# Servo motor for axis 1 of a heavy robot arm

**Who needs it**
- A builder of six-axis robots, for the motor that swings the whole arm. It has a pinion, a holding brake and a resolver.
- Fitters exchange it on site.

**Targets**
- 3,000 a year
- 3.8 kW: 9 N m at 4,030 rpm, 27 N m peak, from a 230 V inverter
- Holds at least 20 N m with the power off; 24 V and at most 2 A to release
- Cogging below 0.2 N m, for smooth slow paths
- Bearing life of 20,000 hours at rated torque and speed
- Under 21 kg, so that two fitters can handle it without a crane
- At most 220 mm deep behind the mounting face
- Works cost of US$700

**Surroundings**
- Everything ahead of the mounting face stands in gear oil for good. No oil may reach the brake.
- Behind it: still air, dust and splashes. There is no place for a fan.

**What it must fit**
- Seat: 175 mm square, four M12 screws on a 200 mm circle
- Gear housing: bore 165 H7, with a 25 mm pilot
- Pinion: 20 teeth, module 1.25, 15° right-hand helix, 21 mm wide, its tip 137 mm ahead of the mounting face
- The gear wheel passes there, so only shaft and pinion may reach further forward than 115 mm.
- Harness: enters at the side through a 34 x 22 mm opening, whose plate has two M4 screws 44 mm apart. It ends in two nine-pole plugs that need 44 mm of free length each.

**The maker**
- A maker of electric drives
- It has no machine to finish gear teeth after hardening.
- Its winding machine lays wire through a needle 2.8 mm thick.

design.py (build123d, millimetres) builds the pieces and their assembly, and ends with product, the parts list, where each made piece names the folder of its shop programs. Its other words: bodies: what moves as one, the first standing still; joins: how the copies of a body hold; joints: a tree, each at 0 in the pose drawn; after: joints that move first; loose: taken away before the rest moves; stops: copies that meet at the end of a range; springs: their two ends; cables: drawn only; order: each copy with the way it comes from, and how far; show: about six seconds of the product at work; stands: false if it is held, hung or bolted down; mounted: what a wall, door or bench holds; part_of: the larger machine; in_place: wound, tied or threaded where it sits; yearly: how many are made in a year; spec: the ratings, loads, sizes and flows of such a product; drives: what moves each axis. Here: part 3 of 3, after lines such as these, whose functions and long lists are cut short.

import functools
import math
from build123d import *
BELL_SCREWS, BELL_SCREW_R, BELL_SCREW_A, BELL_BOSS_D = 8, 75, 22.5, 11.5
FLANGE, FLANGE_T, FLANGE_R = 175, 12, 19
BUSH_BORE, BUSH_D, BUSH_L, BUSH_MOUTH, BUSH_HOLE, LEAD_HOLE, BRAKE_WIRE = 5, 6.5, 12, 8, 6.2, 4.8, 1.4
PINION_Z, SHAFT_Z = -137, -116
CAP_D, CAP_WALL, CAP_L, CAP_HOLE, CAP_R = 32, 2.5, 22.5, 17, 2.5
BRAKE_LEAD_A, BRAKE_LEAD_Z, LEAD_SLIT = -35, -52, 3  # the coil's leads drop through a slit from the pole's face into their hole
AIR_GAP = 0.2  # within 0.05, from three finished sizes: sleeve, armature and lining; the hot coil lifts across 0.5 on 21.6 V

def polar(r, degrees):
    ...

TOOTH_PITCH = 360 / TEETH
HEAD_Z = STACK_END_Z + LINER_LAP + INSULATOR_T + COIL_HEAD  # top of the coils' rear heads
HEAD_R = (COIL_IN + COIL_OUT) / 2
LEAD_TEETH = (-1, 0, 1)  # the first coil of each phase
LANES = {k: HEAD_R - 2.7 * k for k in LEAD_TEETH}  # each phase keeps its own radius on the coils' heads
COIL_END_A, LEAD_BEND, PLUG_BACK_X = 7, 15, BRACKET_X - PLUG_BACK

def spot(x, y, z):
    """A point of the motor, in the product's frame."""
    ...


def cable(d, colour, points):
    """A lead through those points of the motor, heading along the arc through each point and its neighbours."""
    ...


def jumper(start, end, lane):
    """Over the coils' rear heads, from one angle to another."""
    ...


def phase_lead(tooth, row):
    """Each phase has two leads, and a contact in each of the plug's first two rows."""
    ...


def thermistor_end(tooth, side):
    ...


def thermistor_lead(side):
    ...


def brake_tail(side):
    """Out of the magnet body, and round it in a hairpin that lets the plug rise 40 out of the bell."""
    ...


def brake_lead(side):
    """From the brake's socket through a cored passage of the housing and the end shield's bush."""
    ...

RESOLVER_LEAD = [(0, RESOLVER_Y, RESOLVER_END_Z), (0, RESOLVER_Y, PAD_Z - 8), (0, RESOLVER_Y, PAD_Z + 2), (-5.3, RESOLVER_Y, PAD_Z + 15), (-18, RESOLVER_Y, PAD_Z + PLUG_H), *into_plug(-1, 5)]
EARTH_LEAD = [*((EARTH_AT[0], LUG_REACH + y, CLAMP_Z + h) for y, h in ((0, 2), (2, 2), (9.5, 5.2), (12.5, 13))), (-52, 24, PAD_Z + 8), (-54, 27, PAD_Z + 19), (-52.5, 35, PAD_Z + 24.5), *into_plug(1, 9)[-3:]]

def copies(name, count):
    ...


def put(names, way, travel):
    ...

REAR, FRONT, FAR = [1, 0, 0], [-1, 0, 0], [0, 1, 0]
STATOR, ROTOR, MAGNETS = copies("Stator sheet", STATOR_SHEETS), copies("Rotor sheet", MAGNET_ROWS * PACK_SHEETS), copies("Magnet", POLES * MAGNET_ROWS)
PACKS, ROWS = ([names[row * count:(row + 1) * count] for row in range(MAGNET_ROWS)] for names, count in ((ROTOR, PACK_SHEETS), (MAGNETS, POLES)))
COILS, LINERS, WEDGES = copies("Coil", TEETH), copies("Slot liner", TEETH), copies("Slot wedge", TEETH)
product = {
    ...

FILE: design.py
    # Supplies, all from the robot's cabinet through its harness; its stop circuit cuts the phases and the 24 V, and the springs close the brake.
    #   Inverter, 230 V between lines, 12.3 A (38 A peak), with its overload trip: power plug pins 1 + 4, 2 + 5, 3 + 6 -> U, V, W in twice 1 mm2, three coils in series by sleeved jumpers, star point
    #     At 4030 rpm the cold winding induces 202 V, and 12.3 A take 210 V cold and 195 V hot
    #   Earth: power plug pin 9 -> 2.5 mm2 -> lug on the end shield's bare boss -> its turned ledge, screwed onto the housing's spigot -> stator; box and cover by their faced collars
    #   Brake relay, 24 V, 1.46 A, fused: power plug pins 7 (+) and 8 (-) -> two leads of 0.5 mm2 -> brake socket in the flange -> brake plug -> brake coil
    #   Measuring board, 7 V at 10 kHz: signal plug pins 1 to 6, screens on 9 -> three screened pairs -> resolver's excitation, sine and cosine
    #   Thermistor input, 2.5 V: signal plug pins 7 and 8 -> three thermistors in series
    "cables": [
        *[cable(2.2, colour, phase_lead(k, row)) for k, colour in zip(LEAD_TEETH, ("black", "white", "red")) for row in (0, 1)],
        *[cable(2.2, "#d8c890", jumper(i * TOOTH_PITCH + COIL_END_A, (i + 3) * TOOTH_PITCH - COIL_END_A, LANES[k])) for k in LEAD_TEETH for i in (k, k + 3)],
        *[cable(2.2, "#d8c890", jumper((k + 6) * TOOTH_PITCH + COIL_END_A, 7 * TOOTH_PITCH + COIL_END_A, LANES[k])) for k in (-1, 0)],  # to the star point
        cable(3, "green", EARTH_LEAD),
        *[cable(BRAKE_WIRE, colour, way) for side, colour in ((1, "red"), (-1, "black")) for way in (brake_lead(side), brake_tail(-side))],
        cable(3.5, "grey", RESOLVER_LEAD),
        *[cable(1, "blue", [*thermistor_end(k, 1), (*polar(HEAD_R + 12.5, (k + 0.5) * TOOTH_PITCH), HEAD_Z + 1.6), *thermistor_end(k + 1, -1)[::-1]]) for k in (-1, 0)],
        *[cable(1, "blue", thermistor_lead(side)) for side in (-1, 1)],
    ],
    "order": [
        {"group": "stator", "steps": [
            {"put": STATOR[:1]}, *[put(sheet, REAR, 2) for sheet in STATOR[1:]],
            put(LINERS, REAR, 85), put("End insulator-1", FRONT, 10), put("End insulator-2", REAR, 10),
            {"put": COILS, "in_place": "wound"}, put(WEDGES, REAR, 95), put(copies("Thermistor", 3), REAR, 10)]},
        {"group": "housing", "steps": [{"put": ["Stator housing-1"]}, put("@stator", REAR, 100), put("Stator pin-1", FRONT, 28), put("Dowel-2", REAR, 10), put("Bell O-ring-1", FRONT, 10),
                                       put("Brake socket-1", FRONT, 20), put("Brake plug-1", FRONT, 10)]},  # the plug goes in while the housing hangs 40 over the bell
        {"group": "disc", "steps": [{"put": ["Brake disc-1"]}, put("Brake lining-1", REAR, 10)]},
        {"group": "brake", "steps": [  # screwed shut on a mandrel that centres the disc in the magnet body's bore
            {"put": ["Magnet body-1"]}, put("Brake coil-1", REAR, 25), put("Lead bush-1", [0, *polar(1, BRAKE_LEAD_A)], 25), {"put": ["Potting-1"], "in_place": "poured"},
            put(copies("Brake spring", 6), REAR, 22), put("Armature-1", REAR, 10), put(copies("Brake sleeve", 3), REAR, 12),
            put("@disc", REAR, 12), put("Backing plate-1", REAR, 10), put(copies("Plate screw", 3), REAR, 32)]},
        *[{"group": f"pack {row + 1}", "steps": [{"put": pack[:1]}, *[put(sheet, REAR, 2) for sheet in pack[1:]]]} for row, pack in enumerate(PACKS)],
        {"group": "rotor", "steps": [
            {"put": ["Shaft-1"]}, put("Pinion-1", FRONT, 30), put("Pinion screw-1", FRONT, 65), put("Balance ring-1", REAR, 145), put("Pack key-1", FAR, 8),
            *[put(what, REAR, 140) for row, magnets in enumerate(ROWS) for what in (f"@pack {row + 1}", magnets)],
            put("Balance ring-2", REAR, 62), {"put": ["Rotor band-1"], "in_place": "wound"},
            put("Key-1", FAR, 12), put("Brake hub-1", FRONT, 132), put(["Rear bearing inner-1", "Rear bearing outer-1"], REAR, 45),
            put("@brake", FRONT, 120)]},  # the rotor stands nose up, and the brake is turned onto the hub's teeth in view, before anything is pressed
        {"group": "seal", "steps": [{"put": ["Seal carrier-1"]}, put("Shaft seal-1", REAR, 10), put("Carrier O-ring-1", REAR, 8)]},
        {"group": "shield", "steps": [{"put": ["End shield-1"]}, put("Lead bush-2", FRONT, 30), put("Shim-1", FRONT, 35), put("Wave washer-1", FRONT, 35), put("Bearing O-ring-1", FRONT, 25)]},
        {"put": ["Bell-1"]},
        put(["Front bearing outer-1", "Front bearing inner-1"], REAR, 100), put("Bearing retainer-1", REAR, 85), put(copies("Retainer screw", 4), REAR, 90),
        put("@rotor", REAR, 145), put(copies("Brake screw", 4), REAR, 85), put("Dowel-1", REAR, 10), put("Circlip-1", FRONT, 42), put("@seal", FRONT, 36),
        put("@housing", REAR, 150), put(copies("Bell screw", BELL_SCREWS), REAR, 95),

        put("Housing gasket-1", REAR, 60), put("@shield", REAR, 60), put(copies("Housing screw", 4), REAR, 80),
        put("Resolver spacer-1", REAR, 36), {"put": ["Resolver key-1"], "path": [[0, 4, 0], [25, 0, 0]]},
        put(["Resolver rotor-1", "Resolver stator-1"], REAR, 28), put("End washer-1", REAR, 10), put("End screw-1", REAR, 22),
        put("Resolver clamp-1", REAR, 10), put(copies("Clamp screw", 4), REAR, 16),
        put("Earth lug-1", REAR, 10), put("Earth washer-1", REAR, 10), put("Earth screw-1", REAR, 20),
        put("Box gasket-1", REAR, 5), put("Connection box-1", REAR, 10), put(copies("Box screw", 4), REAR, 55),
        put(copies("Plug bracket", 2), REAR, 30), put(copies("Bracket screw", 4), REAR, 40),
        *[{"put": [name], "path": [[0, 13, 0], [30, 0, 0]]} for name in ("Power plug-1", "Signal plug-1")],
        put("Cover gasket-1", REAR, 6), put("Cover-1", REAR, 10), put(copies("Cover screw", 4), REAR, 25),
        put("Pilot O-ring-1", FRONT, 130), put(["Label-1", "Patch-1"], FAR, 10), put("Transport cap-1", FRONT, 25),
    ],
    "show": [
        {"move": {"cap": 2 * CAP_L}, "seconds": 1},
        {"move": {"brake release": AIR_GAP}, "seconds": 0.3},
        {"move": {"disc float": AIR_GAP / 2}, "seconds": 0.1},
        {"move": {"shaft": 720}, "seconds": 2},
        {"move": {"shaft": 270}, "seconds": 1.4},
        {"move": {"shaft": 360}, "seconds": 0.8},
        {"move": {"disc float": 0}, "seconds": 0.1},
        {"move": {"brake release": 0}, "seconds": 0.3},
    ],
    "spec": {
        "size": [None, FLANGE, FLANGE], "grams": 18400, "volts": 230, "watts": 3800,
        "mates": [["Stator housing-1", "PCD 200"]],
        # the mesh at 27 N m pushes the pinion aside with 2250 N and along with 560 N
        "loads": [{"joint": "shaft", "newton_metres": 27}, {"on": "Pinion-1", "newtons": 2250, "way": [0, 0, -1], "at": spot(0, 0, (PINION_Z + SHAFT_Z) / 2)}],
    },
}
